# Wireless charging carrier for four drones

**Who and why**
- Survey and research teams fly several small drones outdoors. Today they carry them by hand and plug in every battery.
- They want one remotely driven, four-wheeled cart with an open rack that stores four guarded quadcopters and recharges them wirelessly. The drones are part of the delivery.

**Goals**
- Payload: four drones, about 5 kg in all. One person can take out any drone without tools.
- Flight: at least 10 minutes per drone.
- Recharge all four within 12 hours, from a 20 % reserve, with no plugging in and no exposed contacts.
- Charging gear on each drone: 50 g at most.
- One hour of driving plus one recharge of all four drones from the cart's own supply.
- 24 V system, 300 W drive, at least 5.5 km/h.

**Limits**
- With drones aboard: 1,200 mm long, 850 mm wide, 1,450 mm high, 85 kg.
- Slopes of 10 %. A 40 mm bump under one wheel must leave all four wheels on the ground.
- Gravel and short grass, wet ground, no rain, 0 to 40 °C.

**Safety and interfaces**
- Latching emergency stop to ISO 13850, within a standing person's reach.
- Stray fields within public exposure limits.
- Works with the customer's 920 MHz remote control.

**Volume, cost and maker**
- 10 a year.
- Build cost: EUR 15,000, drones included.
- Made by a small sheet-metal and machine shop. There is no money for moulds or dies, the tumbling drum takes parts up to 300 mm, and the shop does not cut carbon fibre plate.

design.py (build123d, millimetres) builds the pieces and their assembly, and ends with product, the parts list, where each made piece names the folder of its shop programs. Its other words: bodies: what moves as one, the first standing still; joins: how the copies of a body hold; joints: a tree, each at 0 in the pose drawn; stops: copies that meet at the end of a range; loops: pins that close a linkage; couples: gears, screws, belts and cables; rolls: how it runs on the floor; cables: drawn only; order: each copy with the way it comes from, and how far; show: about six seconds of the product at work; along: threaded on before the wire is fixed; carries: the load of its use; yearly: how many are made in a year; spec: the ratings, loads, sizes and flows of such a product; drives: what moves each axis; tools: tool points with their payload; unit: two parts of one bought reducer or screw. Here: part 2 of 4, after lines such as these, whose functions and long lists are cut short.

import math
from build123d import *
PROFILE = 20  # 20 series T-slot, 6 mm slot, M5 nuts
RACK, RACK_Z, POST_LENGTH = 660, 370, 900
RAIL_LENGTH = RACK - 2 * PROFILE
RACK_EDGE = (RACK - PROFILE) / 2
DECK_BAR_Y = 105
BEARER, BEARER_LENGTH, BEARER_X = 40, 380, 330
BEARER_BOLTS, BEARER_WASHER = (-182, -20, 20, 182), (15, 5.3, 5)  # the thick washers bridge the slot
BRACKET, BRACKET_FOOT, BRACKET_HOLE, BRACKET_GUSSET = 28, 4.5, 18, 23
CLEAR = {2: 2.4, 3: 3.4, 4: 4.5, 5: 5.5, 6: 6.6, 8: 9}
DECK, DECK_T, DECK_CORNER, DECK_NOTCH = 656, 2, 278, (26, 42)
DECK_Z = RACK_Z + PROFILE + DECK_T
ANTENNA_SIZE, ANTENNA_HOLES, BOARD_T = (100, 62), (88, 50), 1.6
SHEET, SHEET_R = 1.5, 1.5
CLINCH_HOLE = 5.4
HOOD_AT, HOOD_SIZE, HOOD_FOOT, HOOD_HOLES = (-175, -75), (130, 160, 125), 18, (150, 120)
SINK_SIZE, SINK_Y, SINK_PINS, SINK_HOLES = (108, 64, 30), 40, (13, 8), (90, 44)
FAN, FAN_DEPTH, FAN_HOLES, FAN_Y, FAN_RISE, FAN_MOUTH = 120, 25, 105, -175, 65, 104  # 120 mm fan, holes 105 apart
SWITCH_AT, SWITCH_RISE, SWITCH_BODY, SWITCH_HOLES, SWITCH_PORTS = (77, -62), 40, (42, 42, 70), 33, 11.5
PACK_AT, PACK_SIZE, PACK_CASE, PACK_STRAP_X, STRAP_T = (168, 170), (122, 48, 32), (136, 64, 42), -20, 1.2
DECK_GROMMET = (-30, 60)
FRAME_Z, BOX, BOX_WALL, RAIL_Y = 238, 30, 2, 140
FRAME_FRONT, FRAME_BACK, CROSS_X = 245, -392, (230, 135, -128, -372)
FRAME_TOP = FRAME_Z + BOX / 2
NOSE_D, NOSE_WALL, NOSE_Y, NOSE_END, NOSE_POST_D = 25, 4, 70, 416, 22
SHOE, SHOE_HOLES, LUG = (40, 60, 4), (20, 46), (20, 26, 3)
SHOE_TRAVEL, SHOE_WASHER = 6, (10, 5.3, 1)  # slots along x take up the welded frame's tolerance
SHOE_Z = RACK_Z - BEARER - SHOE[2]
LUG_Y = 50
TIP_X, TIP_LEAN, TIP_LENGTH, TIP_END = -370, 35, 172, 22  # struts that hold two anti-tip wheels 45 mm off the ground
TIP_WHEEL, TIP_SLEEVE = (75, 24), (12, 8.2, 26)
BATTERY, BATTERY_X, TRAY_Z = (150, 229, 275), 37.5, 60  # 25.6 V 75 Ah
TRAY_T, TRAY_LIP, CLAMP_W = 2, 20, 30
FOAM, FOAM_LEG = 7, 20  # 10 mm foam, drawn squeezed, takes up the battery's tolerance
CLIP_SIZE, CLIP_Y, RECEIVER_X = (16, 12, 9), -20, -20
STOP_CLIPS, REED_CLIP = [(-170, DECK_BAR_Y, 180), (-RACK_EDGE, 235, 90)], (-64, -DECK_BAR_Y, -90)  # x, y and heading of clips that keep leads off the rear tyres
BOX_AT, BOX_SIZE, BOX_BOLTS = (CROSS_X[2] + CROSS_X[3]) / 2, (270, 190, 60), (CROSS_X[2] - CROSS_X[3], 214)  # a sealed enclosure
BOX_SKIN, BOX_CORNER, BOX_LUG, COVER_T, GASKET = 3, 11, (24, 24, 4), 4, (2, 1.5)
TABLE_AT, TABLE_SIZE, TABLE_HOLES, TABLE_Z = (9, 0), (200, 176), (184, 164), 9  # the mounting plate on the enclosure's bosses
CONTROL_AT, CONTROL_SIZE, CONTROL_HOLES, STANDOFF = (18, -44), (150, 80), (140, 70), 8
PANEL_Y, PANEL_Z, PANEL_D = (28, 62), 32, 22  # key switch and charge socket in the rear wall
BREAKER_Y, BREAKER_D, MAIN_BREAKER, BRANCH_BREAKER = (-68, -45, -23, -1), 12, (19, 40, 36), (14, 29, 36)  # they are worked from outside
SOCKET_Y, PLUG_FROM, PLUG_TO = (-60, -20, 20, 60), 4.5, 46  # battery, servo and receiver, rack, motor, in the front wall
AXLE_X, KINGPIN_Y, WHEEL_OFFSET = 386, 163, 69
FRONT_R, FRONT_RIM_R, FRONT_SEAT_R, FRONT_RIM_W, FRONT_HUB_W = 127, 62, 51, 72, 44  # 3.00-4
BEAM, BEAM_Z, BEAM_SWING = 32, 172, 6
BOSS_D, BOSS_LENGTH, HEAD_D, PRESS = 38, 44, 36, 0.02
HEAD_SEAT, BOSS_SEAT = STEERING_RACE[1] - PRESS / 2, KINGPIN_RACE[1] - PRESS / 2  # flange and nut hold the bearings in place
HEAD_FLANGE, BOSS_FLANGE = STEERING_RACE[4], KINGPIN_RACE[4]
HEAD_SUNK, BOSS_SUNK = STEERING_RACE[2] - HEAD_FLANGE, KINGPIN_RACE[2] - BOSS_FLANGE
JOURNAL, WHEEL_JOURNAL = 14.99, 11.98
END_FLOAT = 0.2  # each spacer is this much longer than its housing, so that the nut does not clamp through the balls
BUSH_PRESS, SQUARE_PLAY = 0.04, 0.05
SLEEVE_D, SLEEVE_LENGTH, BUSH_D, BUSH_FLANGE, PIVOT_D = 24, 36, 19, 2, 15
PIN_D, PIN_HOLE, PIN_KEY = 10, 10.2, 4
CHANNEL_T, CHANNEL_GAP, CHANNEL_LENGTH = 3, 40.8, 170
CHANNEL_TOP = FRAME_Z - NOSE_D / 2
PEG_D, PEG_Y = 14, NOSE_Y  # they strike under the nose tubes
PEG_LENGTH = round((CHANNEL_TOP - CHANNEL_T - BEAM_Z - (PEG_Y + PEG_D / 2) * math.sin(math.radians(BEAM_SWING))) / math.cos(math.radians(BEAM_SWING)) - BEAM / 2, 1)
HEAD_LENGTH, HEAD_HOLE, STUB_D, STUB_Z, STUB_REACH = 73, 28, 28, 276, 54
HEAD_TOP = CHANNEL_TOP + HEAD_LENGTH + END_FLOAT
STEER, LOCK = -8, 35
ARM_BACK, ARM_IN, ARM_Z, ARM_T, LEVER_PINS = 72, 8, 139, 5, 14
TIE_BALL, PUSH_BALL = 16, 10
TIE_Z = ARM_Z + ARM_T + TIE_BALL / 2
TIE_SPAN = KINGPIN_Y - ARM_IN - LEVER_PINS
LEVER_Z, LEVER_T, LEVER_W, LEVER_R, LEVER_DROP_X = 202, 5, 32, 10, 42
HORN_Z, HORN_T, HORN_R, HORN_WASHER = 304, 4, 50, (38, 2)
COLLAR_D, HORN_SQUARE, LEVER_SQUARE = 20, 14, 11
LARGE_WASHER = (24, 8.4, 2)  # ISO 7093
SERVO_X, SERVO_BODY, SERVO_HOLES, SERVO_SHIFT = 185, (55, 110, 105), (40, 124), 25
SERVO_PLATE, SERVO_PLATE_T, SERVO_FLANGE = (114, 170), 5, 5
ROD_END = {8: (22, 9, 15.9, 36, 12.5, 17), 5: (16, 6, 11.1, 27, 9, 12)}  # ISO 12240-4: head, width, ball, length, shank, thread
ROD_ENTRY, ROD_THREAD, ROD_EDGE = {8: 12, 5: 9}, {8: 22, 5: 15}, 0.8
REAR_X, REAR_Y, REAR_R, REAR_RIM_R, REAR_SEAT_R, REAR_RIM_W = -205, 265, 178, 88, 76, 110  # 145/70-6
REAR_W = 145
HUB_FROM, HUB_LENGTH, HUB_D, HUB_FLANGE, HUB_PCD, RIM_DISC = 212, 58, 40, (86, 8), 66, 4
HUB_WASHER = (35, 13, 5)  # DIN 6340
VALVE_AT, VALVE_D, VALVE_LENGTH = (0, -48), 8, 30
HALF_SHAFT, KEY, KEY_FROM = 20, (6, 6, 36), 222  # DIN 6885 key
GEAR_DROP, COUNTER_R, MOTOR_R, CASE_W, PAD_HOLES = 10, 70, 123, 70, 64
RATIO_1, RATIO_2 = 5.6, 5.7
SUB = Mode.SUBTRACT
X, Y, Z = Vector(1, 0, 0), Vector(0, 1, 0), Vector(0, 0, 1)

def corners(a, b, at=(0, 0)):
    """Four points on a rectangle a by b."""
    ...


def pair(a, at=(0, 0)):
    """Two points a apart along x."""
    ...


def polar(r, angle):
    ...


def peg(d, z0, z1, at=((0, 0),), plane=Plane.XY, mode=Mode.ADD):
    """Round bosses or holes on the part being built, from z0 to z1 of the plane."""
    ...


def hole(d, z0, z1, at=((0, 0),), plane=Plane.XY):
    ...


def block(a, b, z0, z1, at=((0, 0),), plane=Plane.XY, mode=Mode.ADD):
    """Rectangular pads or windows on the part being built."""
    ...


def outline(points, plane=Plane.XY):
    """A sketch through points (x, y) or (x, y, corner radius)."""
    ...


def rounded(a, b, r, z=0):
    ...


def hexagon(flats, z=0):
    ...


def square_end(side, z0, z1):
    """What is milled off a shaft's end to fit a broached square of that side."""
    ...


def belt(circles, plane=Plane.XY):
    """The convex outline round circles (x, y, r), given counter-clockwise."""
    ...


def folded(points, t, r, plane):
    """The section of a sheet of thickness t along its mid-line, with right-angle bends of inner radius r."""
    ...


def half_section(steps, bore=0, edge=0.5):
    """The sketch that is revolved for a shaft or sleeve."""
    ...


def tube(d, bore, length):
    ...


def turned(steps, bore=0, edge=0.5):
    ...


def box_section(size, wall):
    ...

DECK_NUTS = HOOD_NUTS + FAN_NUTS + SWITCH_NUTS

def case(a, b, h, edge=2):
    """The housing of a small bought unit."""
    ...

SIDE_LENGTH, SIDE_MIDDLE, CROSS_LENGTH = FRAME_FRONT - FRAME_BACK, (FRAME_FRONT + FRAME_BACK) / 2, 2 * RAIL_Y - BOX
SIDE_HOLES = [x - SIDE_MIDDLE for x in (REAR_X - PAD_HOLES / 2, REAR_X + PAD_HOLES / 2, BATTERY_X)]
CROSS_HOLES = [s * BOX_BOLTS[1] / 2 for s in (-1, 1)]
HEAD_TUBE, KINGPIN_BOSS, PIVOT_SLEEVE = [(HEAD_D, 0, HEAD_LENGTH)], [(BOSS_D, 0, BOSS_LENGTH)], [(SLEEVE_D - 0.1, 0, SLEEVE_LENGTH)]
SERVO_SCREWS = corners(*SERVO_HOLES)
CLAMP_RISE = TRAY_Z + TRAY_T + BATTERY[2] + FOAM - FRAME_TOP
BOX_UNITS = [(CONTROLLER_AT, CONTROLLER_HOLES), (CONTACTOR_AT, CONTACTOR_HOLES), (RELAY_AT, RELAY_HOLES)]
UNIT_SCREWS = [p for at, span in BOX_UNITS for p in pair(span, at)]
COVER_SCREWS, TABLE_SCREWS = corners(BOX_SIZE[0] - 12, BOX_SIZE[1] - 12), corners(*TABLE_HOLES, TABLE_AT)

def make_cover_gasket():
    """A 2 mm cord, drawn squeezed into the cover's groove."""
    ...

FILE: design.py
def make_control_cover():
    with BuildPart() as part:
        extrude(rounded(*BOX_SIZE[:2], 5), COVER_T)
        add(make_cover_gasket(), mode=SUB)
        hole(CLEAR[4], 0, COVER_T, COVER_SCREWS)
    return part.part


def make_mounting_plate():
    with BuildPart() as part:
        with Locations(TABLE_AT):
            add(extrude(rounded(*TABLE_SIZE, 3), SHEET, mode=Mode.PRIVATE))
        hole(CLEAR[4], 0, SHEET, TABLE_SCREWS + UNIT_SCREWS)
        hole(4.2, 0, SHEET, corners(*CONTROL_HOLES, CONTROL_AT))
    return part.part


def make_control_board():
    with BuildPart() as part:
        block(*CONTROL_SIZE, 0, BOARD_T)
        hole(3.2, 0, BOARD_T, corners(*CONTROL_HOLES))
    return part.part


def unit(size, span, studs):
    """An electrical unit with two tapped holes below and its terminals on top."""
    with BuildPart() as part:
        add(case(*size))
        peg(8, size[2], size[2] + 6, studs)
        hole(4, 0, 8, pair(span))
    return part.part


CONTROLLER_STUDS = [(-50, 20), (-50, -20), (50, 24), (50, 8), (50, -8), (50, -24)]
CONTACTOR_STUDS, RELAY_STUDS = [(0, -14), (0, 14)], [(0, -8), (0, 8)]


def panel_part(head, height, depth):
    with BuildPart() as part:
        revolve(half_section([(PANEL_D - 2, -depth, -12), (PANEL_D, -12, 0), (PANEL_D + 7, 0, 4), (PANEL_D - 4, 4, height / 2), (head, height / 2, height)], edge=0.8), Axis.Z)
    return part.part


def make_main_switch():
    with BuildPart() as part:
        add(panel_part(PANEL_D - 6, 14, 40))
        block(20, 3, 12, 32)
    return part.part


def make_charge_socket():
    with BuildPart() as part:
        revolve(half_section([(PANEL_D - 2, -28, -12), (PANEL_D, -12, 0), (PANEL_D + 7, 0, 4)], edge=0.8), Axis.Z)
        hole(2.5, -8, 4, [polar(4.5, 120 * k) for k in range(3)])
    return part.part


def breaker(size):
    """z = 0 is the wall's inner face."""
    with BuildPart() as part:
        block(*size[:2], -size[2], 0)
        peg(BREAKER_D, 0, 10)
        peg(6, 10, 14)
    return part.part


def make_breaker_nut():
    with BuildPart() as part:
        extrude(hexagon(16), 6)
        hole(BREAKER_D, 0, 6)
    return part.part


def make_breaker_boot():
    """It is moulded on the nut, and the breaker is worked through it."""
    with BuildPart() as part:
        revolve(half_section([(15, 6, 10), (10, 10, 16)], edge=1), Axis.Z)
        hole(BREAKER_D + 0.2, 6, 8)
        hole(7, 8, 15)
    return part.part


def make_socket():
    with BuildPart() as part:
        revolve(half_section([(PANEL_D - 4, -22, -12), (PANEL_D, -12, 0), (PANEL_D + 7, 0, 4), (20, 4, 14)], edge=0.8), Axis.Z)
        hole(14.2, 5, 14)
        block(3, 2.7, 5, 14, [(7, 0)], mode=SUB)  # keyway
    return part.part


def make_plug():
    """z = 0 is the wall that its socket sits in."""
    with BuildPart() as part:
        revolve(half_section([(26, PLUG_FROM, 20), (22, 20, PLUG_TO)], edge=1), Axis.Z)
        hole(20, PLUG_FROM, 14)
        peg(14, 6, 14)
        block(2.6, 2.5, 6, 14, [(7, 0)])  # key
    return part.part


# ================================================================ front axle and steering
def make_beam():
    """It lies along x, with the pivot along y."""
    with BuildPart() as part:
        extrude(Plane.YZ * box_section(BEAM, BOX_WALL), KINGPIN_Y, both=True)
        hole(BOSS_D, -BEAM, BEAM, pair(2 * KINGPIN_Y))
        hole(SLEEVE_D, -BEAM, BEAM, plane=Plane.XZ)
    return part.part


def make_kingpin_boss():
    return turned(KINGPIN_BOSS, BOSS_SEAT)


def make_pivot_sleeve():
    return turned(PIVOT_SLEEVE, BUSH_D)


def make_stop_peg():
    return tube(PEG_D, 0, PEG_LENGTH)


CHANNEL_FACE = CHANNEL_GAP / 2 + CHANNEL_T
PIN_END, PIN_THREAD = CHANNEL_FACE + 16, 18
PIVOT_PIN = [(PIN_D, -PIN_END, PIN_END)]


def make_pivot_pin():
    """A stud whose two nuts clamp the cheeks on the pivot spacer. A hexagon key turns and holds it."""
    with BuildPart() as part:
        revolve(half_section(PIVOT_PIN), Axis.Z)
        hole(PIN_KEY, PIN_END - 6, PIN_END)
        extrude(hexagon(PIN_KEY, PIN_END), -PIN_KEY, mode=SUB)
    return part.part


BOSS_Z = BEAM_Z - BOSS_LENGTH / 2
BOSS_TOP = BOSS_Z + BOSS_LENGTH + END_FLOAT
AXLE_D, SHOULDER_D = 16, 20
KINGPIN = [(d, z0 - FRONT_R, z1 - FRONT_R) for d, z0, z1 in (
    (25, FRONT_R - 15, ARM_Z), (SHOULDER_D, ARM_Z, BOSS_Z - BOSS_FLANGE), (JOURNAL, BOSS_Z - BOSS_FLANGE, BOSS_TOP), (10, BOSS_TOP, BOSS_TOP + 18))]


def make_kingpin():
    """z = 0 is the height of the wheel's axis."""
    with BuildPart() as part:
        revolve(half_section(KINGPIN), Axis.Z)
        hole(AXLE_D, -20, 20, plane=Plane.XZ)
    return part.part


HUB_IN, HUB_OUT, WHEEL_BEARING = WHEEL_OFFSET - FRONT_HUB_W / 2, WHEEL_OFFSET + FRONT_HUB_W / 2 + END_FLOAT, (12, 32, 10)  # 6201
STUB_AXLE = [(AXLE_D - 0.1, -15, HUB_IN), (WHEEL_JOURNAL, HUB_IN, HUB_OUT + 1), (10, HUB_OUT + 1, HUB_OUT + 18)]


def make_stub_axle():
    return turned(STUB_AXLE)


def make_knuckle_arm():
    with BuildPart() as part:
        reach = math.hypot(ARM_BACK, ARM_IN)
        extrude(belt([(0, 0, 16), (reach, 0, 11)]), ARM_T)
        hole(SHOULDER_D + 0.3, 0, ARM_T)
        hole(8.2, 0, ARM_T, [(reach, 0)])
    return part.part


SPACER_EDGE = 0.3
SPACERS = {  # outside, bore, length
    "Kingpin spacer": (SHOULDER_D, 15.5, BOSS_TOP - BOSS_Z - 2 * BOSS_SUNK), "Head spacer": (19, 15.5, HEAD_TOP - CHANNEL_TOP - 2 * HEAD_SUNK),
    "Lever spacer": (19, 15.5, CHANNEL_TOP - HEAD_FLANGE - LEVER_Z - LEVER_T), "Wheel spacer": (16, 12.2, HUB_OUT - HUB_IN - 2 * WHEEL_BEARING[2]), "Wheel collar": (16, 12.2, 4),
    "Pivot spacer": (PIVOT_D - 0.05, PIN_HOLE, CHANNEL_GAP), "Kingpin collar": (SHOULDER_D, PIN_HOLE, 4)}


def spacer(name):
    d, bore, length = SPACERS[name]
    return turned([(d, 0, length)], bore, SPACER_EDGE)


def make_pivot_spacer():
    """The beam's bushes turn on it. It is faced to fit between the welded cheeks."""
    return spacer("Pivot spacer")


def make_kingpin_spacer():
    return spacer("Kingpin spacer")


def make_head_spacer():
    return spacer("Head spacer")


def make_lever_spacer():
    return spacer("Lever spacer")


def make_wheel_spacer():
    return spacer("Wheel spacer")


def make_kingpin_collar():
    """It carries the nut's force across the bore to the bearing's inner ring."""
    return spacer("Kingpin collar")


def make_wheel_collar():
    return spacer("Wheel collar")


SHAFT_SHOULDER = HEAD_TOP + HEAD_FLANGE - LEVER_Z
HORN_SEAT = HORN_Z - LEVER_Z
SQUARE_SHORT = 0.5  # a square ends this far inside its plate, so that the washer clamps the plate
STEERING_SHAFT = [(8, -12, SQUARE_SHORT), (JOURNAL, SQUARE_SHORT, SHAFT_SHOULDER), (COLLAR_D, SHAFT_SHOULDER, HORN_SEAT + HORN_T - SQUARE_SHORT)]
SHAFT_TAP = 16


def make_steering_shaft():
    """z = 0 is the lever's underside. Squares at both ends drive lever and horn."""
    top = STEERING_SHAFT[-1][2]
    with BuildPart() as part:
        revolve(half_section(STEERING_SHAFT), Axis.Z)
        add([square_end(LEVER_SQUARE, 0, LEVER_T + 1), square_end(HORN_SQUARE, HORN_SEAT, top)], mode=SUB)
        hole(6, top - SHAFT_TAP, top)
        hole(5, top - SHAFT_TAP - 4, top)
    return part.part


def make_steering_lever():
    m, low, knee = LEVER_T / 2, TIE_Z + TIE_BALL / 2 - LEVER_Z, -LEVER_DROP_X - LEVER_T / 2
    w, wide, end, flare = LEVER_W / 2, LEVER_PINS + 11, -ARM_BACK - 11, knee - m - LEVER_R - 1
    with BuildPart() as part:
        extrude(folded([(w, m), (knee, m), (knee, low + m), (end, low + m)], LEVER_T, LEVER_R, Plane.XZ), wide, both=True)
        side = [(w, w, w - 4), (flare, w), (flare - 9, wide, 6), (end, wide, 8)]
        extrude(outline(side + [(p[0], -p[1], *p[2:]) for p in side[::-1]]), 60, both=True, mode=Mode.INTERSECT)
        block(LEVER_SQUARE, LEVER_SQUARE, 0, LEVER_T, mode=SUB)
        hole(8.2, low, low + LEVER_T, [(-ARM_BACK, s * LEVER_PINS) for s in (-1, 1)])
    return part.part


def make_horn():
    side = [(27, 15, 5), (13, 17, 5), (12, HORN_R + 12, 8), (-12, HORN_R + 12, 8), (-14, 18, 6), (-52, 17, 6)]
    with BuildPart() as part:
        extrude(outline(side + [(x, -y, r) for x, y, r in side[::-1]]), HORN_T)
        block(HORN_SQUARE, HORN_SQUARE, 0, HORN_T, mode=SUB)
        hole(5.2, 0, HORN_T, [(0, s * r) for s in (-1, 1) for r in (HORN_R, 32)])
        block(4, 14, 0, HORN_T, [(20, 0)], mode=SUB)
    return part.part


def make_horn_washer():
    return tube(HORN_WASHER[0], CLEAR[6], HORN_WASHER[1])


def rod_steps(d, span):
    return [(d, ROD_END[d][3] - ROD_ENTRY[d], span - ROD_END[d][3] + ROD_ENTRY[d])]


TIE_ROD, PUSH_ROD = rod_steps(8, TIE_SPAN), rod_steps(5, AXLE_X - SERVO_X)


def make_tie_rod():
    return turned(TIE_ROD, edge=ROD_EDGE)


def make_push_rod():
    return turned(PUSH_ROD, edge=ROD_EDGE)


def rod_end(d):
    """The eye's axis is z, and the shank points to +x."""
    head, width, ball, length, shank, thread = ROD_END[d]
    with BuildPart() as part:
        peg(head, -width / 2, width / 2)
        block(head / 2 + 3, shank * 0.7, -width / 2, width / 2, [(head / 2, 0)])
        peg(shank, head / 2 + 3, length, plane=Plane.YZ)
        Sphere(ball / 2 + 0.03, mode=SUB)
        hole(d, length - thread, length, plane=Plane.YZ)
    return part.part


def rod_ball(d, width):
    with BuildPart() as part:
        Sphere(ROD_END[d][2] / 2)
        block(20, 20, -width / 2, width / 2, mode=Mode.INTERSECT)
        peg(d + 2.4, -width / 2, width / 2)
        hole(d + 0.05, -width, width)
    return part.part


def flanged_ring(race, inner):
    """One ring of a flanged ball bearing: the flange stands on z = 0. The seals lie below the rings' faces."""
    bore, d, width, flange, top = race
    low, land = top - width, 0.3 * (d - bore)
    with BuildPart() as part:
        if inner:
            revolve(half_section([(bore + land, low, top)], bore, 0.2), Axis.Z)
        else:
            revolve(half_section([(d, low, 0), (flange, 0, top)], bore + land + 0.1, 0.2), Axis.Z)
            hole(d - land, top - 0.4, top)
            hole(d - land, low, low + 0.4)
    return part.part


def wheel_bearing_ring(inner):
    """One ring of a 6201-2RS. The seals reach from the outer ring to the inner one, below their faces."""
    (bore, d, width), inner_d, seal_d = WHEEL_BEARING, 18.4, 27.4
    with BuildPart() as part:
        if inner:
            revolve(half_section([(inner_d, 0, width)], bore, 0.3), Axis.Z)
        else:
            revolve(half_section([(d, 0, width)], inner_d + 0.1, 0.3), Axis.Z)
            hole(seal_d, width - 0.4, width)
            hole(seal_d, 0, 0.4)
    return part.part


def make_pivot_bush():
    return turned([(BUSH_D + BUSH_PRESS, -14, 0), (BUSH_D + 4, 0, BUSH_FLANGE)], PIVOT_D, 0.3)


SERVO_RISE = HORN_Z - FRAME_TOP + SERVO_FLANGE


def make_servo_case():
    """z = 0 is the underside of its flange."""
    a, b, h = SERVO_BODY
    with BuildPart() as part:
        extrude(rounded(a, b, 5, SERVO_RISE - 20), -h)
        extrude(rounded(a, SERVO_HOLES[1] + 14, 5), SERVO_FLANGE)
        peg(a - 3, 0, SERVO_RISE - 13, [(0, -SERVO_SHIFT)])  # the overload clutch
        peg(34, 0, SERVO_RISE - 4, [(0, -SERVO_SHIFT)])
        hole(COLLAR_D + 0.1, SERVO_RISE - 30, SERVO_RISE, [(0, -SERVO_SHIFT)])
        hole(CLEAR[5], 0, SERVO_FLANGE, SERVO_SCREWS)
    return part.part


def make_servo_shaft():
    with BuildPart() as part:
        peg(COLLAR_D, -29.9, HORN_T - SQUARE_SHORT)
        add(square_end(HORN_SQUARE, 0, HORN_T), mode=SUB)
        hole(6, -12, HORN_T)
    return part.part


# ================================================================ wheels and drive
def tyre(seat, bead, rim, wall, shoulder, crown, thickness, rows, pitches, share, ribs=()):
    """A carcass about z through (r, z) points, and rows of tread blocks, each a section, a phase and the depth of its arrow point."""
    flip = lambda p: (p[0], -p[1])
    inner = [(rim, bead - thickness - 4), (wall[0], wall[1] - thickness), (shoulder[0] - thickness * 0.7, shoulder[1] - thickness * 0.7)]
    with BuildPart() as part:
        with BuildSketch(Plane.XZ):
            with BuildLine():
                for f in (tuple, flip):
                    Polyline(f(inner[0]), f((seat, inner[0][1])), f((seat, bead)), f((rim, bead)))
                    ThreePointArc(f((rim, bead)), f(wall), f(shoulder))
                    ThreePointArc(*map(f, inner))
                ThreePointArc(shoulder, (crown, 0), flip(shoulder))
                ThreePointArc(inner[2], (crown - thickness, 0), flip(inner[2]))
            make_face()
            for rib in ribs:
                with Locations(rib, flip(rib)):
                    RegularPolygon(1.4, 6)
        revolve(axis=Axis.Z)
        step, blocks = 360 / pitches, []
        for section, phase, arrow in rows:
            for side in {tuple(sorted(section)): section, tuple(sorted(map(flip, section))): [flip(p) for p in section]}.values():
                lug = revolve(outline(side, Plane.XZ), Axis.Z, step * (2 if arrow else share), mode=Mode.PRIVATE)
                if arrow:
                    low, high = min(z for _, z in side) - 1, max(z for _, z in side) + 1
                    edge = [(2, low), (2 + arrow, (low + high) / 2), (2, high)]
                    chevron = outline(edge + [(y + math.radians(step * share) * crown, z) for y, z in edge[::-1]], Plane.YZ)
                    lug &= extrude(chevron, 2 * crown, dir=X, mode=Mode.PRIVATE)
                blocks += [lug.rotate(Axis.Z, step * (k + phase) + 1) for k in range(pitches)]
        add(blocks)
    return part.part


def make_rear_tyre():
    rows = [([(168, -9), (REAR_R, -8), (REAR_R, 8), (168, 9)], 0, 0), ([(168, 13), (177, 14), (173, 29), (163, 30)], 0.5, 0),
            ([(161, 32), (171, 34), (164, 48), (156, 44)], 0, 0), ([(153, 47), (161, 52), (147, 66), (141, 60)], 0.5, 0)]
    return tyre(REAR_SEAT_R, REAR_RIM_W / 2 - 2, REAR_RIM_R, (122, REAR_W / 2), (157, 49), REAR_R - 6, 8, rows, 32, 0.62)


def make_front_tyre():
    rows = [([(122, -6), (FRONT_R, -6), (FRONT_R, 6), (122, 6)], 0, 6), ([(119, 8), (125.5, 8), (125.5, 19), (119, 19)], 0.5, 6),
            ([(118, 21), (123.4, 21), (117, 33), (104, 40), (102, 35), (112, 29)], 0, 0)]
    return tyre(FRONT_SEAT_R, FRONT_RIM_W / 2 - 3, FRONT_RIM_R, (88, 41), (114, 31), FRONT_R - 3, 6, rows, 42, 0.72, ribs=[(96, 39.8)])


WHEEL_BOLTS = [polar(HUB_PCD / 2, 45 + 90 * k) for k in range(4)]


def make_rear_valve():
    return turned([(VALVE_D + 3, 0, 6), (VALVE_D - 2, 6, VALVE_LENGTH - 11), (VALVE_D, VALVE_LENGTH - 11, VALVE_LENGTH)])


def make_rear_rim():  # the bought wheels' tubes are left out
    w, seat, disc = REAR_RIM_W / 2, REAR_SEAT_R, RIM_DISC / 2
    dish = [(HUB_D / 2 + 0.2, disc), (58, disc, 6), (60, 20, 4), (66, 24, 4), (67, 34, 4), (seat - 2, 38, 3), (seat - 2, w, 3), (REAR_RIM_R, w)]
    bed = [(REAR_RIM_R, w - 2), (seat, w - 2), (seat, 37), (69, 33), (68, 23), (62, 19), (60, 1)]
    half = dish + bed
    with BuildPart() as part:
        revolve(outline(half + [(p[0], -p[1], *p[2:]) for p in half[::-1]], Plane.XZ), Axis.Z)
        hole(CLEAR[8], -disc, disc, WHEEL_BOLTS)
    return part.part


def make_front_rim():
    w, hub, (_, seat, width) = FRONT_RIM_W / 2, FRONT_HUB_W / 2, WHEEL_BEARING
    half = [(13, hub - width), ((seat - PRESS) / 2, hub - width), ((seat - PRESS) / 2, hub + 2), (20, hub + 3), (46, w - 1), (FRONT_RIM_R, w), (FRONT_RIM_R, w - 3), (FRONT_SEAT_R, w - 3)]
    with BuildPart() as part:
        revolve(outline(half + [(r, -z) for r, z in half[::-1]], Plane.XZ), Axis.Z)
        with BuildSketch() as window:
            with BuildLine():
                ThreePointArc(polar(20, 4), polar(31, -3), polar(42, -19))
                ThreePointArc(polar(42, -19), polar(47, -5), polar(42, 13))
                ThreePointArc(polar(42, 13), polar(31, 28), polar(20, 32))
                Line(polar(20, 32), polar(20, 4))
            make_face()
        extrude([window.face().rotate(Axis.Z, 36 * k) for k in range(10)], w, both=True, mode=SUB)
    return part.part


FLANGE_FACE = REAR_Y - RIM_DISC / 2 - HUB_FROM
REAR_HUB = [(HUB_D, 0, FLANGE_FACE - HUB_FLANGE[1]), (HUB_FLANGE[0], FLANGE_FACE - HUB_FLANGE[1], FLANGE_FACE), (HUB_D, FLANGE_FACE, HUB_LENGTH)]
KEYWAY_TOP = HALF_SHAFT / 2 + 2.8


def make_rear_hub():
    with BuildPart() as part:
        revolve(half_section(REAR_HUB, HALF_SHAFT), Axis.Z)
        block(KEYWAY_TOP, KEY[0], 0, HUB_LENGTH, [(KEYWAY_TOP / 2, 0)], mode=SUB)
        hole(8, *REAR_HUB[1][1:], WHEEL_BOLTS)
    return part.part


def key_plan(tight=0):
    with BuildSketch(Plane((HALF_SHAFT / 2 - 3.5, 0, KEY_FROM + KEY[2] / 2), Z, X)) as sketch:
        SlotOverall(KEY[2], KEY[0] - tight)
    return sketch.sketch


def make_key():
    with BuildPart() as part:
        extrude(key_plan(), KEY[1])
    return part.part


# The transaxle's parts lie along z, which is the vehicle's y; their y points down.
COUNTER_AT, MOTOR_AT = polar(COUNTER_R, 180 - GEAR_DROP), polar(MOTOR_R, 180 - GEAR_DROP)
PAD_RISE = FRAME_Z - BOX / 2 - REAR_R
PAD_SCREWS = corners(PAD_HOLES, 2 * RAIL_Y)
SHAFT_END = HUB_FROM + HUB_LENGTH + HUB_WASHER[2] + 17
MOTOR_END, BRAKE_END = CASE_W / 2 + 105, CASE_W / 2 + 135


def make_transaxle_case():
    h = CASE_W / 2
    with BuildPart() as part:
        extrude(belt([(0, 0, 67), (*MOTOR_AT, 50)]), h, both=True)
        chamfer(part.faces().filter_by(Plane.XY).edges(), 3)
        extrude(belt([(0, 0, 71), (*MOTOR_AT, 54)]), 5, both=True)
        peg(44, -HUB_FROM + 16, HUB_FROM - 16)
        peg(64, -h - 22, h + 22)
        for side in (-1, 1):
            block(PAD_HOLES + 24, PAD_RISE, side * (RAIL_Y - BOX / 2), side * (RAIL_Y + BOX / 2), [(0, -PAD_RISE / 2)])
        extrude(belt([(0, 0, 62), (*MOTOR_AT, 43)]), h - 6.9, both=True, mode=SUB)
        hole(HALF_SHAFT + 0.06, -HUB_FROM, HUB_FROM)
        hole(30.06, -h - 10.1, h + 10.1)
        hole(12.06, 2 - h, h - 2, [COUNTER_AT])
        hole(12.06, 0, h, [MOTOR_AT])
        hole(8, PAD_RISE - 20, PAD_RISE, PAD_SCREWS, Plane.XZ)
    return part.part


def make_differential():
    """The crown wheel on its carrier; like the other bought gears it is drawn without teeth"""
    with BuildPart() as part:
        peg(2 * COUNTER_R * RATIO_2 / (1 + RATIO_2) - 0.5, -28, -16)
        peg(47, -28, 28)
        peg(30, -CASE_W / 2 - 10, CASE_W / 2 + 10)
        hole(37, -16.1, 16.1)
        hole(HALF_SHAFT + 0.06, -CASE_W, CASE_W)
        peg(14, -19, 19, plane=Plane.YZ)
    return part.part


def make_countershaft():
    with BuildPart() as part:
        peg(12, 2.1 - CASE_W / 2, CASE_W / 2 - 2.1)
        peg(2 * COUNTER_R / (1 + RATIO_2) - 0.5, -28, -16)
        peg(2 * (MOTOR_R - COUNTER_R) * RATIO_1 / (1 + RATIO_1) - 0.5, 14, 26)
    return part.part


def make_half_shaft():
    end = HUB_FROM + HUB_LENGTH
    with BuildPart() as part:
        revolve(half_section([(36, 8, 16), (HALF_SHAFT, 16, HUB_FROM - 15.8), (26, HUB_FROM - 15.8, HUB_FROM), (HALF_SHAFT - 0.02, HUB_FROM, end - 2), (12, end - 2, SHAFT_END)]), Axis.Z)
        extrude(key_plan(PRESS), KEY[1], mode=SUB)
    return part.part


def make_motor_stator():
    with BuildPart() as part:
        revolve(half_section([(100, CASE_W / 2, MOTOR_END)], 12.06, 2), Axis.Z)
        hole(67, CASE_W / 2 + 10, MOTOR_END - 10)
        block(24, 20, 62, 94, [(58, 0)])
    return part.part


def make_motor_rotor():
    with BuildPart() as part:
        peg(2 * (MOTOR_R - COUNTER_R) / (1 + RATIO_1) - 0.5, 14, 28)
        peg(12, 28, MOTOR_END + 20)
        peg(66, CASE_W / 2 + 12, MOTOR_END - 34)
        peg(30, MOTOR_END - 34, MOTOR_END - 10.1)
        peg(56, MOTOR_END + 6, MOTOR_END + 10)
    return part.part


def make_brake():
    with BuildPart() as part:
        revolve(half_section([(82, MOTOR_END, BRAKE_END)], edge=2), Axis.Z)
        hole(13, MOTOR_END, MOTOR_END + 21)
        hole(58, MOTOR_END + 5.8, MOTOR_END + 10.2)
        block(12, 50, BRAKE_END - 12, BRAKE_END - 8, [(0, -50)])  # release lever
    return part.part


# ================================================================ fasteners
FLATS = {5: 8, 8: 13, 10: 16, 12: 18, 22: 27}


def socket_screw(d, length, head, height, key):
    with BuildPart() as part:
        revolve(half_section([(d, -length, 0), (head, 0, height)], edge=d / 10), Axis.Z)
        extrude(hexagon(key, height), -height / 2, mode=SUB)
    return part.part


def cap_screw(d, length):
    return socket_screw(d, length, {3: 5.5, 4: 7, 5: 8.5, 6: 10, 8: 13}[d], d, {3: 2.5, 4: 3, 5: 4, 6: 5, 8: 6}[d])


def round_screw(d, length, head, height):
    with BuildPart() as part:
        side = [(0, -length), (0.4 * d, -length), (d / 2, d / 10 - length), (d / 2, 0), (head / 2, 0), (head / 2, 0.25 * height), (0.4 * head, 0.65 * height), (0.22 * head, height), (0, height)]
        revolve(outline(side, Plane.XZ), Axis.Z)
        extrude(hexagon(0.33 * head, height), -height / 2, mode=SUB)
    return part.part


def button_screw(d, length):
    return round_screw(d, length, 1.9 * d, 0.55 * d)


def hex_bolt(d, length):
    with BuildPart() as part:
        extrude(hexagon(FLATS[d]), 5.3)
        peg(d, -length, 0)
    return part.part


def nut(d, height, collar=0):
    with BuildPart() as part:
        extrude(hexagon(FLATS[d]), height)
        if collar:
            revolve(half_section([(0.94 * FLATS[d], height - 1, collar)], edge=d / 10), Axis.Z)
        hole(d, 0, height + collar)
    return part.part


def lock_nut(d):
    return nut(d, *{5: (4.7, 6.2), 8: (6.8, 9.2), 10: (8.4, 11.4), 12: (10.8, 14.4)}[d])


def make_clinch_nut():
    with BuildPart() as part:
        peg(7.9, 0, 2)
        peg(CLINCH_HOLE, -0.9, 0)
        hole(4, -0.9, 2)
    return part.part


# ================================================================ where each copy goes, and in what order
PLACES, BODIES, JOINS, ORDER, JOINTS, LOOPS = {}, {"frame": []}, [], [], [], []
WHERE, SLOT_NUTS = {}, {}
SIDES = ((-1, "right"), (1, "left"))


def place(origin, z=Z, x=None):
    z = Vector(z)
    return Plane(origin, x or (X if abs(z.X) < 1e-6 else Z.cross(z)), z).location


def fit(piece, at, body="frame"):
    """Adds a copy of the piece and returns its name."""
    PLACES.setdefault(piece, []).append(at)
    name = f"{piece}-{len(PLACES[piece])}"
    BODIES.setdefault(body, []).append(name)
    WHERE[name] = at
    return name


def axis_of(name):
    return WHERE[name].z_axis.direction


def point(v):
    return [round(c, 4) for c in v]


def join(how, host, *names):
    JOINS.extend([name, host, how] for name in names)


def put(names, way=Z, travel=0, **more):
    names = [names] if isinstance(names, str) else names
    return {"put": names, **({"from": point(way), "travel": travel} if travel else {}), **more}


def axial(names, travel):
    """Steps in which copies come in along their own axes."""
    ways = {}
    for name in names:
        ways.setdefault(tuple(point(axis_of(name))), []).append(name)
    return [put(some, way, travel) for way, some in ways.items()]


def group(name, *steps):
    ORDER.append({"group": name, "steps": list(steps)})
    return "@" + name


def joint(name, kind, on, moves, at, axis, **more):
    JOINTS.append({"name": name, "type": kind, "on": on, "moves": moves, "at": point(at), "axis": point(axis), **more})


def bearing(kind, at, inner_body, outer_body, seat):
    rings = [fit(f"{kind} inner ring", at, inner_body), fit(f"{kind} outer ring", at, outer_body)]
    join("press", seat, rings[1])  # on the flanged bearings a transition fit
    return rings


# ---------------------------------------------------------------- welded frame
side_members = [fit("Side member", place((SIDE_MIDDLE, s * RAIL_Y, FRAME_Z), X, Y)) for s, _ in SIDES]
cross_members = [fit("Front cross member" if x > 0 else "Rear cross member", place((x, 0, FRAME_Z), Y, X)) for x in CROSS_X]
nose_tubes = [fit("Nose tube", place((FRAME_FRONT, s * NOSE_Y, FRAME_Z), X)) for s, _ in SIDES]
nose_posts = [fit("Nose post", place((BEARER_X, s * NOSE_Y, FRAME_Z), X, Z)) for s, _ in SIDES]
rear_posts = [fit("Rear post", Pos(-BEARER_X, s * RAIL_Y, (FRAME_TOP + SHOE_Z) / 2)) for s, _ in SIDES]
SHOES_AT = [(x, s * y) for x, y in ((BEARER_X, NOSE_Y), (-BEARER_X, RAIL_Y)) for s, _ in SIDES]
shoes = [fit("Shoe", Pos(*at, SHOE_Z)) for at in SHOES_AT]
lugs = [fit("Bearer lug", place((BEARER_X + BEARER / 2, s * LUG_Y, SHOE_Z), X, Y)) for s, _ in SIDES]
channel, cheek = fit("Nose bracket", Pos(AXLE_X, 0, BEAM_Z)), fit("Nose cheek", place((AXLE_X - CHANNEL_FACE, 0, BEAM_Z), X, Y))
head_tube = fit("Head tube", Pos(AXLE_X, 0, CHANNEL_TOP))
head_stub = fit("Head stub", Pos(AXLE_X, 0, STUB_Z))
SERVO = Pos(SERVO_X, SERVO_SHIFT, FRAME_TOP - SERVO_FLANGE)
servo_plate = fit("Servo plate", SERVO * Pos(0, 0, SERVO_FLANGE))
crush_tubes = []
for member, stations in [(name, SIDE_HOLES) for name in side_members] + [(name, CROSS_HOLES) for name in cross_members[2:]]:
    crush_tubes += [fit("Crush tube", Pos((WHERE[member] * Pos(0, 0, z)).position - Z * BOX / 2)) for z in stations]
    join("weld", member, *crush_tubes[-len(stations):])  # TIG, ground flush
tip_struts = [fit("Anti tip strut", Pos(TIP_X, s * RAIL_Y, FRAME_Z - BOX / 2) * Rot(0, TIP_LEAN, 0) * Pos(0, 0, -TIP_LENGTH)) for s, _ in SIDES]
TIP_AXLES = [place(WHERE[strut].position - s * Y * BOX / 2, s * Y) for (s, _), strut in zip(SIDES, tip_struts)]
tip_tubes = [fit("Crush tube", at) for at in TIP_AXLES]
for k, member in enumerate(side_members):  # MIG fillets
    join("weld", member, *cross_members, rear_posts[k], tip_struts[k])
    join("weld", tip_struts[k], tip_tubes[k])
    join("weld", nose_tubes[k], cross_members[0], nose_posts[k], channel)
    join("weld", shoes[k], nose_posts[k], lugs[k])
    join("weld", shoes[k + 2], rear_posts[k])
join("weld", head_tube, channel, head_stub)
join("weld", channel, cheek)
join("weld", servo_plate, *cross_members[:2])
plugs = [fit("Nose plug", place((NOSE_END, s * NOSE_Y, FRAME_Z), X)) for s, _ in SIDES] + [fit("Stub plug", place((AXLE_X + STUB_REACH, 0, STUB_Z), X))]
plugs += [fit("Frame plug", place((x, s * RAIL_Y, FRAME_Z), way)) for x, way in ((FRAME_FRONT, X), (FRAME_BACK, -X)) for s, _ in SIDES]
plugs += [fit("Frame plug", WHERE[strut] * place((0, 0, -TIP_END), -Z)) for strut in tip_struts]
for plug, host in zip(plugs, [*nose_tubes, head_stub, *side_members, *side_members, *tip_struts]):
    join("press", host, plug)

ORDER += [put(side_members[0]), put(cross_members, Y, 40), put(side_members[1], Y, 40), put(crush_tubes, Z, 40), put(nose_tubes, X, 40), put(nose_posts + rear_posts, Z, 40), put(shoes, Z, 40), put(lugs, X, 40),
          put(channel, -Z, 60), put(cheek, -Z, 60), put(head_tube, Z, 110), put(head_stub, X, 40), put(servo_plate, Z, 90), put(tip_struts, -Z, 40), *axial(tip_tubes, 40), *axial(plugs, 50)]

# ---------------------------------------------------------------- battery and control box
tray, battery = fit("Battery tray", Pos(BATTERY_X, 0, TRAY_Z)), fit("Battery", Pos(BATTERY_X, 0, TRAY_Z + TRAY_T))
CONTROL = Pos(BOX_AT, 0, FRAME_TOP)
TABLE, COVER = CONTROL * Pos(0, 0, TABLE_Z), CONTROL * Pos(0, 0, BOX_SIZE[2])
control_box, table = fit("Control box", CONTROL), fit("Mounting plate", TABLE)
standoffs = [fit("Standoff", TABLE * Pos(*p)) for p in corners(*CONTROL_HOLES, CONTROL_AT)]
join("press", table, *standoffs)
units = [fit(piece, TABLE * Pos(*at, SHEET)) for piece, (at, _) in zip(("Motor controller", "Contactor", "Transmitter relay"), BOX_UNITS)]
wired_plate = group("mounting plate", put(table), put(standoffs, -Z, 20), put(units, Z, 20), *axial([fit("Button screw M4x8, thread lock", TABLE * place((*p, 0), -Z)) for p in UNIT_SCREWS], 20),
                    put(fit("Control board", TABLE * Pos(*CONTROL_AT, STANDOFF)), Z, 50),
                    *axial([fit("Button screw M3x6", TABLE * Pos(*p, STANDOFF + BOARD_T)) for p in corners(*CONTROL_HOLES, CONTROL_AT)], 50))


def in_wall(s, y):
    """A place on the outside of the enclosure's rear (-1) or front wall."""
    return CONTROL * place((s * BOX_SIZE[0] / 2, y, PANEL_Z), s * X)


INSIDE = Pos(0, 0, -BOX_SKIN)
panel = [fit(piece, in_wall(-1, y)) for piece, y in zip(("Main switch", "Charge socket"), PANEL_Y)]
breakers = [fit(piece, in_wall(-1, y) * INSIDE) for piece, y in zip(("Main breaker", "Control breaker", "Servo breaker", "Transmitter breaker"), BREAKER_Y)]
SOCKET_KINDS = ("Power", "Signal", "Signal", "Power")
sockets = [fit(f"{kind} socket", in_wall(1, y) * Rot(0, 0, 90 * k)) for k, (kind, y) in enumerate(zip(SOCKET_KINDS, SOCKET_Y))]
box_plugs = [fit(f"{kind} plug", WHERE[socket]) for kind, socket in zip(SOCKET_KINDS, sockets)]
panel_nuts = [fit("Panel nut", in_wall(s, y) * INSIDE * Rot(180, 0, 30)) for s, ys in ((-1, PANEL_Y), (1, SOCKET_Y)) for y in ys]
wired_box = group("control box", put(control_box), *axial(panel + sockets, 60), *axial(panel_nuts, 50), put(breakers, path=[[30, 0, 0], [0, 0, 70]]),
                  *axial([fit(piece, in_wall(-1, y) * Rot(0, 0, 30)) for y in BREAKER_Y for piece in ("Breaker nut", "Breaker boot")], 30), put(wired_plate, Z, 70),
                  *axial([fit("Button screw M4x8, thread lock", TABLE * Pos(*p, SHEET)) for p in TABLE_SCREWS], 70),
                  put([fit("Control cover", COVER), fit("Cover gasket", COVER)], Z, 20), *axial([fit("Cover screw", COVER * Pos(*p, COVER_T)) for p in COVER_SCREWS], 20))
THROUGH_BOLTS = [(BATTERY_X, s * RAIL_Y, TRAY_T, TRAY_T) for s, _ in SIDES] + [(*p, BOX_LUG[2], 0) for p in corners(*BOX_BOLTS, (BOX_AT, 0))]  # x, y, metal above and below the tube
receiver = fit("Radio receiver", Pos(RECEIVER_X, -RAIL_Y, FRAME_TOP))
battery_pad, clamp = fit("Battery pad", Pos(BATTERY_X, 0, TRAY_Z + TRAY_T + BATTERY[2])), fit("Battery clamp", Pos(BATTERY_X, 0, FRAME_TOP))
CLAMP_TOP = FRAME_TOP + CLAMP_RISE + TRAY_T
cable_clip = fit("Cable clip", Pos(BATTERY_X, CLIP_Y, CLAMP_TOP))
join("glue", side_members[0], receiver)  # foam tape
join("glue", clamp, battery_pad, cable_clip)  # self-adhesive
tray_pads = [fit("Tray pad", Pos(BATTERY_X + s * (BATTERY[0] + FOAM) / 2, 0, TRAY_Z + TRAY_LIP - 15)) for s in (-1, 1)]
join("glue", tray, *tray_pads)  # self-adhesive
loaded_tray = group("battery", put(tray), put(tray_pads, Z, 170), put(battery, Z, 180))
padded_clamp = group("clamp", put(clamp), put(battery_pad, -Z, 100), put(cable_clip, Z, 15))
# With its four plugs pulled and its four bolts out, the box slides out to the rear, under the rack.
electric_steps = [put(padded_clamp, Z, 150), put(wired_box, -X, 320), put([fit("Frame bolt", Pos(x, y, FRAME_TOP + above)) for x, y, above, _ in THROUGH_BOLTS], Z, 130),
                  put(loaded_tray, -Z, 250), *[put(fit("Lock nut M8", place((x, y, FRAME_TOP - BOX - below), -Z)), -Z, 180 if below else 15) for x, y, _, below in THROUGH_BOLTS],
                  put(receiver, Z, 30), put(box_plugs, path=[[15, 0, 0], [0, 0, -200]])]

# ---------------------------------------------------------------- transaxle and rear wheels
AXLE = place((REAR_X, 0, REAR_R), Y, X)
MOTOR = AXLE * Pos(*MOTOR_AT)
transaxle = [fit("Transaxle case", AXLE), fit("Differential", AXLE, "differential"), fit("Countershaft", AXLE * Pos(*COUNTER_AT), "countershaft"),
             fit("Drive motor stator", MOTOR), fit("Drive motor rotor", MOTOR, "drive rotor"), fit("Drive brake", MOTOR)]
transaxle += [fit("Half shaft", place(AXLE.position, s * Y, X), f"rear {side} wheel") for s, side in SIDES]
drive_steps = [put(transaxle, -Z, 160), *axial([fit("Frame bolt", Pos(REAR_X + x, y, FRAME_TOP)) for x, y in PAD_SCREWS], 130)]
joint("drive", "hinge", "frame", "differential", AXLE.position, Y)
joint("countershaft", "hinge", "frame", "countershaft", (AXLE * Pos(*COUNTER_AT)).position, Y)
joint("drive rotor", "hinge", "frame", "drive rotor", MOTOR.position, Y)
for (s, side), shaft in zip(SIDES, transaxle[-2:]):
    body, at = f"rear {side} wheel", WHERE[shaft]
    key, hub = fit("Key", at, body), fit("Rear hub", at * Pos(0, 0, HUB_FROM), body)
    join("press", shaft, key)
    wheel = [fit(piece, at * Pos(0, 0, REAR_Y), body) for piece in ("Rear rim", "Rear tyre")] + [fit("Rear valve", at * Pos(VALVE_AT[0], -s * VALVE_AT[1], REAR_Y + RIM_DISC / 2), body)]
    drive_steps += [put(key, X, 30), *axial([hub], 90), *axial([fit("Hub washer", at * Pos(0, 0, HUB_FROM + HUB_LENGTH), body)], 30),
                    *axial([fit("Hub nut", at * Pos(0, 0, HUB_FROM + HUB_LENGTH + HUB_WASHER[2]), body)], 30), *axial(wheel, 150),
                    *axial([fit("Wheel bolt, thread lock", at * Pos(*p, REAR_Y + RIM_DISC / 2), body) for p in WHEEL_BOLTS], 80)]
    joint(body, "hinge", "frame", body, (REAR_X, s * REAR_Y, REAR_R), Y)
for (s, side), at in zip(SIDES, TIP_AXLES):
    body, outer = f"{side} anti-tip wheel", BOX + TIP_SLEEVE[2]
    wheel = [fit("Anti tip wheel", at * Pos(0, 0, BOX + TIP_SLEEVE[2] / 2), body), fit("Anti tip sleeve", at * Pos(0, 0, BOX))]
    drive_steps += [*axial(wheel, 30), *axial([fit("Large washer M8", at * Pos(0, 0, outer))], 20), *axial([fit("Anti tip bolt", at * Pos(0, 0, outer + LARGE_WASHER[2]))], 80),
                    put(fit("Lock nut M8", at * Rot(180, 0, 0)), path=[[0, -s * 20, 0], [-80, 0, 0]])]
    joint(body, "hinge", "frame", body, WHERE[wheel[0]].position, Y)

# ---------------------------------------------------------------- steering shaft, servo and beam
STEERING, SERVO_HORN = (Pos(x, 0, 0) * Rot(0, 0, STEER) for x in (AXLE_X, SERVO_X))


def horn(at, body, screw):
    """Steps for a horn with its washer and screw."""
    stack = (("Horn", 0), ("Horn washer", HORN_T), (screw, HORN_T + HORN_WASHER[1]))
    return [put(fit(piece, at * Pos(0, 0, HORN_Z + z), body), Z, 40) for piece, z in stack]


lever = fit("Steering lever", STEERING * Pos(0, 0, LEVER_Z), "steering shaft")
ORDER += [*axial(bearing("Steering bearing", place((AXLE_X, 0, CHANNEL_TOP), -Z), "steering shaft", "frame", head_tube), 80),
          put(fit("Head spacer", STEERING * Pos(0, 0, CHANNEL_TOP + HEAD_SUNK), "steering shaft"), Z, 130),
          *axial(bearing("Steering bearing", place((AXLE_X, 0, HEAD_TOP)), "steering shaft", "frame", head_tube), 60),
          put(fit("Lever spacer", STEERING * Pos(0, 0, LEVER_Z + LEVER_T), "steering shaft"), -Z, 70),
          put(lever, path=[[-55, 0, 0], [0, 0, -110]]),
          put(fit("Steering shaft", STEERING * Pos(0, 0, LEVER_Z), "steering shaft"), Z, 170),
          *[put(fit(piece, place((AXLE_X, 0, LEVER_Z - t), -Z), "steering shaft"), -Z, 60) for piece, t in (("Large washer M8", 0), ("Lock nut M8", LARGE_WASHER[2]))],
          *horn(STEERING, "steering shaft", "Horn screw, thread lock")]
servo = [fit("Steering servo", SERVO), fit("Servo shaft", SERVO_HORN * Pos(0, 0, HORN_Z), "servo horn")]
ORDER += [put(servo, -Z, 100), *axial([fit("Servo screw, thread lock", SERVO * place((*p, 0), -Z)) for p in SERVO_SCREWS], 80), *horn(SERVO_HORN, "servo horn", "Servo horn screw, thread lock")]
joint("steering", "hinge", "frame", "servo horn", (SERVO_X, 0, HORN_Z), Z, range=[-LOCK - STEER, LOCK - STEER])
joint("steering shaft", "hinge", "frame", "steering shaft", (AXLE_X, 0, HORN_Z), Z)

beam = fit("Beam", Pos(AXLE_X, 0, BEAM_Z) * Rot(0, 0, 90), "beam")
sleeve = fit("Pivot sleeve", place((AXLE_X - SLEEVE_LENGTH / 2, 0, BEAM_Z), X), "beam")
bosses = [fit("Kingpin boss", Pos(AXLE_X, s * KINGPIN_Y, BOSS_Z), "beam") for s, _ in SIDES]
pegs = [fit("Stop peg", Pos(AXLE_X, s * PEG_Y, BEAM_Z + BEAM / 2), "beam") for s, _ in SIDES]
bushes = [fit("Pivot bush", place((AXLE_X + s * SLEEVE_LENGTH / 2, 0, BEAM_Z), s * X), "beam") for s, _ in SIDES]
join("weld", beam, sleeve, *bosses, *pegs)
join("press", sleeve, *bushes)
beam_steps = [put(beam), put(sleeve, X, 50), put(bosses[0], -Y, 40), put(bosses[1], Y, 40), put(pegs, Z, 30), *axial(bushes, 30),
              put(fit("Pivot spacer", place((AXLE_X - CHANNEL_GAP / 2, 0, BEAM_Z), X)), X, 50)]
joint("beam", "hinge", "frame", "beam", (AXLE_X, 0, BEAM_Z), X, range=[-BEAM_SWING, BEAM_SWING], holds_by="load")


def knuckle_angle(s, steer):
    """How far the knuckle on side s turns when the lever turns by steer."""
    pin = Vector(-ARM_BACK, s * LEVER_PINS).rotate(Axis.Z, steer) - Vector(0, s * KINGPIN_Y)
    arm = math.hypot(ARM_BACK, ARM_IN)
    opening = math.acos((arm**2 + pin.length**2 - TIE_SPAN**2) / (2 * arm * pin.length))
    return (math.degrees(math.atan2(pin.Y, pin.X) - s * opening - math.atan2(-s * ARM_IN, -ARM_BACK)) + 180) % 360 - 180


def link(name, piece, d, ends, bodies):
    """A rod with a lock nut and a ball end at each end; it hangs on the first body."""
    along = (ends[1] - ends[0]).normalized()
    steps = [put(fit(piece, place(ends[0], along), name))]
    for end, way, body in zip(ends, (along, -along), bodies):
        steps += [put(fit(f"Jam nut M{d}", place(end + way * ROD_END[d][3], way), name), -way, 30),
                  put([fit(f"Rod end M{d}", place(end, Z, way), name), fit(f"Rod ball M{d}", place(end), body)], -way, 30)]
    joint(name, "ball", bodies[0], name, ends[0], along)
    LOOPS.append({"between": [name, bodies[1]], "type": "ball", "at": point(ends[1]), "axis": point(Z)})
    return group(name, *steps)


knuckle_steps = []
for (s, side), boss in zip(SIDES, bosses):
    body, wheel = f"{side} knuckle", f"front {side} wheel"
    at = Pos(AXLE_X, s * KINGPIN_Y, 0) * Rot(0, 0, knuckle_angle(s, STEER))
    axle = at * place((0, 0, FRONT_R), s * Y)
    beam_steps += [*axial(bearing("Kingpin bearing", at * place((0, 0, BOSS_Z), -Z), body, "beam", boss), 20),
                   put(fit("Kingpin spacer", at * Pos(0, 0, BOSS_Z + BOSS_SUNK), body), Z, 70),
                   *axial(bearing("Kingpin bearing", at * Pos(0, 0, BOSS_TOP), body, "beam", boss), 40)]
    kingpin, stub = fit("Kingpin", at * Pos(0, 0, FRONT_R), body), fit("Stub axle", axle, body)
    arm = fit("Knuckle arm", at * Pos(0, 0, ARM_Z) * Rot(0, 0, math.degrees(math.atan2(-s * ARM_IN, -ARM_BACK))), body)
    join("weld", kingpin, stub, arm)
    knuckle = group(body, put(kingpin), *axial([stub], 50), put(arm, Z, 90))
    rim = [fit(piece, axle * Pos(0, 0, WHEEL_OFFSET), wheel) for piece in ("Front rim", "Front tyre")]
    out, width = axis_of(stub), WHEEL_BEARING[2]
    hub = group(wheel, put(rim), put(bearing("Wheel bearing", axle * Pos(0, 0, HUB_IN), body, wheel, rim[0]), -out, 50),
                put(fit("Wheel spacer", axle * Pos(0, 0, HUB_IN + width), body), out, 70), put(bearing("Wheel bearing", axle * Pos(0, 0, HUB_OUT - width), body, wheel, rim[0]), out, 50))
    joint(f"{side} kingpin", "hinge", "beam", body, (AXLE_X, s * KINGPIN_Y, BEAM_Z), Z)
    joint(wheel, "hinge", body, wheel, WHERE[rim[0]].position, s * out)
    ends = [(STEERING * Pos(-ARM_BACK, s * LEVER_PINS, TIE_Z)).position, (at * Pos(-ARM_BACK, -s * ARM_IN, TIE_Z)).position]
    owners, top = ("steering shaft", body), BOSS_TOP + BOSS_FLANGE
    knuckle_steps += [put(knuckle, -Z, 110), put(fit("Kingpin collar", at * Pos(0, 0, top), body), Z, 40),
                      put(fit("Lock nut M10", at * Pos(0, 0, top + SPACERS["Kingpin collar"][2]), body), Z, 40),
                      put(link(f"{side} tie rod", "Tie rod", 8, ends, owners), path=[[-35, 0, 0], [0, 0, -70]]),
                      put([fit("Tie rod bolt", Pos(end + Z * (TIE_BALL / 2 + t)), owner) for end, t, owner in zip(ends, (LEVER_T, 0), owners)], Z, 45),
                      put([fit("Lock nut M8", place(end - Z * (TIE_BALL / 2 + t), -Z), owner) for end, t, owner in zip(ends, (0, ARM_T), owners)], -Z, 40),
                      put(hub, out, 110), put(fit("Wheel collar", axle * Pos(0, 0, HUB_OUT), body), out, 40),
                      put(fit("Lock nut M10", axle * Pos(0, 0, HUB_OUT + SPACERS["Wheel collar"][2]), body), out, 40)]
rear_nut, front_nut = ([fit(piece, place((AXLE_X + s * (CHANNEL_FACE + t), 0, BEAM_Z), s * X)) for piece, t in (("Washer M10", 0), ("Lock nut M10", 2))] for s in (-1, 1))
ORDER += [put(group("front beam", *beam_steps), -Z, 110), *[put(name, -Z, 80) for name in rear_nut],  # a spanner holds this nut while a key turns the pin into it
          put(fit("Pivot pin", place((AXLE_X, 0, BEAM_Z), X)), X, 110), *[put(name, X, 60) for name in front_nut]]


# ---------------------------------------------------------------- rack
def profile(piece, centre, axis, x=None):
    name = fit(piece, place(centre, axis, x))
    SLOT_NUTS[name] = []
    return name


def slot_screw(piece, host, at, out, grip):
    """A screw through grip into a nut in the slot of the host, whose face is at at."""
    SLOT_NUTS[host].append(fit("Slot nut", place(at, out, axis_of(host))))
    return fit(piece, place(Vector(at) + out * grip, out))


def loaded(name, length, *steps):
    """The profile as a group, with its nuts slid in from one end."""
    return group(name.lower(), put(name), put(SLOT_NUTS[name], axis_of(name), length + 10), *steps)


def bracketed(rail, side, hosts):
    """Corner brackets on one side of a rail: the two brackets, their screws into the rail, and those into the two hosts."""
    brackets, own, other = [], [], []
    for s, host in zip((-1, 1), hosts):
        back = -s * axis_of(rail)
        corner = WHERE[rail].position - back * RAIL_LENGTH / 2 + side * PROFILE / 2
        brackets.append(fit("Corner bracket", place(corner, back.cross(side), back)))
        own.append(slot_screw("Cap screw M5x10", rail, corner + back * BRACKET_HOLE, side, BRACKET_FOOT))
        other.append(slot_screw("Cap screw M5x10", host, corner + side * BRACKET_HOLE, back, BRACKET_FOOT))
    return brackets, own, other


def capped(piece, name, length, ends=(-1, 1)):
    caps = [fit(piece, WHERE[name] * place((0, 0, s * length / 2), s * Z)) for s in ends]
    join("press", name, *caps)
    return axial(caps, 15)


posts = {(i, j): profile("Post", (i * RACK_EDGE, j * RACK_EDGE, RACK_Z + POST_LENGTH / 2), Z) for i in (-1, 1) for j in (-1, 1)}
end_rails, screws, shoe_steps = [], [], {}
for i in (-1, 1):
    bearer = profile("Bearer", (i * BEARER_X, 0, RACK_Z - BEARER / 2), i * Y, i * X)
    rail = profile("Rail", (i * RACK_EDGE, 0, RACK_Z + PROFILE / 2), Y)
    brackets, own, other = bracketed(rail, Z, (posts[i, -1], posts[i, 1]))
    washers = [fit("Bearer washer", place((i * RACK_EDGE, y, RACK_Z - BEARER), -Z)) for y in BEARER_BOLTS]
    bolts = [slot_screw("Cap screw M5x50", rail, (i * RACK_EDGE, y, RACK_Z), -Z, BEARER + BEARER_WASHER[2]) for y in BEARER_BOLTS]
    seats = [p for at in SHOES_AT if at[0] * i > 0 for p in corners(*SHOE_HOLES, at)]
    under = [slot_screw("Cap screw M5x10", bearer, (*p, RACK_Z - BEARER), -Z, SHOE[2] + SHOE_WASHER[2]) for p in seats]
    ahead = [slot_screw("Button screw M5x8, thread lock", bearer, (BEARER_X + BEARER / 2, s * LUG_Y, RACK_Z - BEARER + PROFILE / 2), X, LUG[2]) for s, _ in SIDES if i > 0]
    shoe_steps[i] = [*axial(ahead, 150), put([fit("Washer M5", place((*p, SHOE_Z), -Z)) for p in seats], -Z, 200), put(under, -Z, 200)]
    ready = loaded(bearer, BEARER_LENGTH, *capped("Bearer cap", bearer, BEARER_LENGTH), put(loaded(rail, RAIL_LENGTH, put(brackets, Z, 20), put(own, Z, 40)), Z, 30), put(washers, -Z, 10), put(bolts, -Z, 60))
    ORDER.append(put(ready, Z, 60))
    end_rails.append(rail)
    screws += other
ORDER += shoe_steps[1]  # the front bearer lies against its lugs

for (i, j), post in posts.items():
    ready = loaded(post, POST_LENGTH)
    ORDER.append(put(ready, j * Y, 40))
ORDER += axial(screws, 40)


def add_rail(piece, centre, axis, side, hosts, way, extra=lambda rail: []):
    """Places a rail. Its brackets go on the hosts first, and the rail is set on their tabs."""
    rail = profile(piece, centre, axis)
    brackets, own, other = bracketed(rail, side, hosts)
    ready = loaded(rail, RACK, *extra(rail))
    ORDER.extend([*[put(bracket, axis_of(screw), 20) for bracket, screw in zip(brackets, other)], *axial(other, 30),
                  put(ready, path=[point(-side * 3), point(way * 50)]), put(own, side, 40)])
    return rail


def side_rails(z, side):
    return [add_rail("Rail", (0, j * RACK_EDGE, z), X, side, (posts[-1, j], posts[1, j]), j * Y) for j in (-1, 1)]


near_rails = {RACK_Z + PROFILE / 2: (bottom_rails := side_rails(RACK_Z + PROFILE / 2, Z))[0]}
ORDER += shoe_steps[-1]  # the rear bearer is screwed down where the bottom rails have put it, while the frame is still open from below

for s, side in SIDES:
    ends = [(at * Pos(0, s * HORN_R, HORN_Z + HORN_T + PUSH_BALL / 2)).position for at in (SERVO_HORN, STEERING)]
    owners = ("servo horn", "steering shaft")
    rod = link(f"{side} push rod", "Push rod", 5, ends, owners)
    ORDER += [put(rod, X, 290), put([fit("Push rod bolt", Pos(end + Z * PUSH_BALL / 2), owner) for end, owner in zip(ends, owners)], Z, 80),
              put([fit("Lock nut M5", place((end.X, end.Y, HORN_Z), -Z), owner) for end, owner in zip(ends, owners)], path=[[0, 0, -12], [0, s * 80, 0]])]
ORDER += knuckle_steps + drive_steps + electric_steps
deck_bars = [add_rail("Rail", (0, j * DECK_BAR_Y, RACK_Z + PROFILE / 2), X, -j * Y, end_rails, Z) for j in (-1, 1)]
rack_clips = [fit("Cable clip", Pos(x, y, RACK_Z) * Rot(0, 0, heading) * Rot(180, 0, 0)) for x, y, heading in (REED_CLIP, *STOP_CLIPS)]
for clip, host in zip(rack_clips, (*deck_bars, end_rails[0])):
    join("glue", host, clip)  # self-adhesive
ORDER += axial(rack_clips, 15)

# ---------------------------------------------------------------- deck and its equipment
deck = fit("Deck", Pos(0, 0, DECK_Z - DECK_T))
join("glue", deck, *bottom_rails, *end_rails, *deck_bars)  # acrylic bonding tape
deck_nuts = [fit("Clinch nut", place((*p, DECK_Z - DECK_T), -Z)) for p in DECK_NUTS]
deck_grommet = fit("Deck grommet", Pos(*DECK_GROMMET, DECK_Z - DECK_T))
join("press", deck, *deck_nuts)
join("snap", deck, deck_grommet)

SINK = Pos(HOOD_AT[0], HOOD_AT[1] + SINK_Y, DECK_Z + HOOD_SIZE[2])
AMPLIFIER = SINK * Pos(0, 0, -SHEET)
transmitter = group("transmitter", put(fit("Transmitter hood", Pos(*HOOD_AT, DECK_Z))), put(fit("Heat sink", SINK), Z, 20), put(fit("Amplifier", AMPLIFIER), -Z, 130),
                    *axial([fit("Amplifier screw", AMPLIFIER * place((*p, -18), -Z)) for p in corners(*SINK_HOLES)], 140))
FAN_AT = place((HOOD_AT[0], FAN_Y, DECK_Z + FAN_RISE), -Y)
fan_bracket = fit("Fan bracket", Pos(HOOD_AT[0], FAN_Y, DECK_Z))
fan_nuts = [fit("Clinch nut", FAN_AT * place((*p, -SHEET), -Z)) for p in corners(FAN_HOLES, FAN_HOLES)]
join("press", fan_bracket, *fan_nuts)
cooling = group("cooling", put(fan_bracket), *axial(fan_nuts, 30), put(fit("Fan", FAN_AT), -Y, 20), put(fit("Fan guard", FAN_AT * Pos(0, 0, FAN_DEPTH)), -Y, 20),
                *axial([fit("Fan screw", FAN_AT * Pos(*p, FAN_DEPTH + 1.6)) for p in corners(FAN_HOLES, FAN_HOLES)], 40))
SWITCH = place((*SWITCH_AT, DECK_Z + SWITCH_RISE), -Y)
selector = group("selector", put(fit("Switch bracket", Pos(*SWITCH_AT, DECK_Z) * Rot(0, 0, 180))), put(fit("Coaxial switch", SWITCH), Y, 20),
                 *axial([fit("Button screw M3x6", SWITCH * Pos(*p, SHEET)) for p in corners(SWITCH_HOLES, SWITCH_HOLES)], 30))
switch_pack, pack_case = fit("Switch battery", Pos(*PACK_AT, DECK_Z)), fit("Battery case", Pos(*PACK_AT, DECK_Z))
deck_strap = fit("Deck strap", place((PACK_AT[0] + PACK_STRAP_X, PACK_AT[1], DECK_Z + (PACK_CASE[2] - DECK_T) / 2), X, Y))
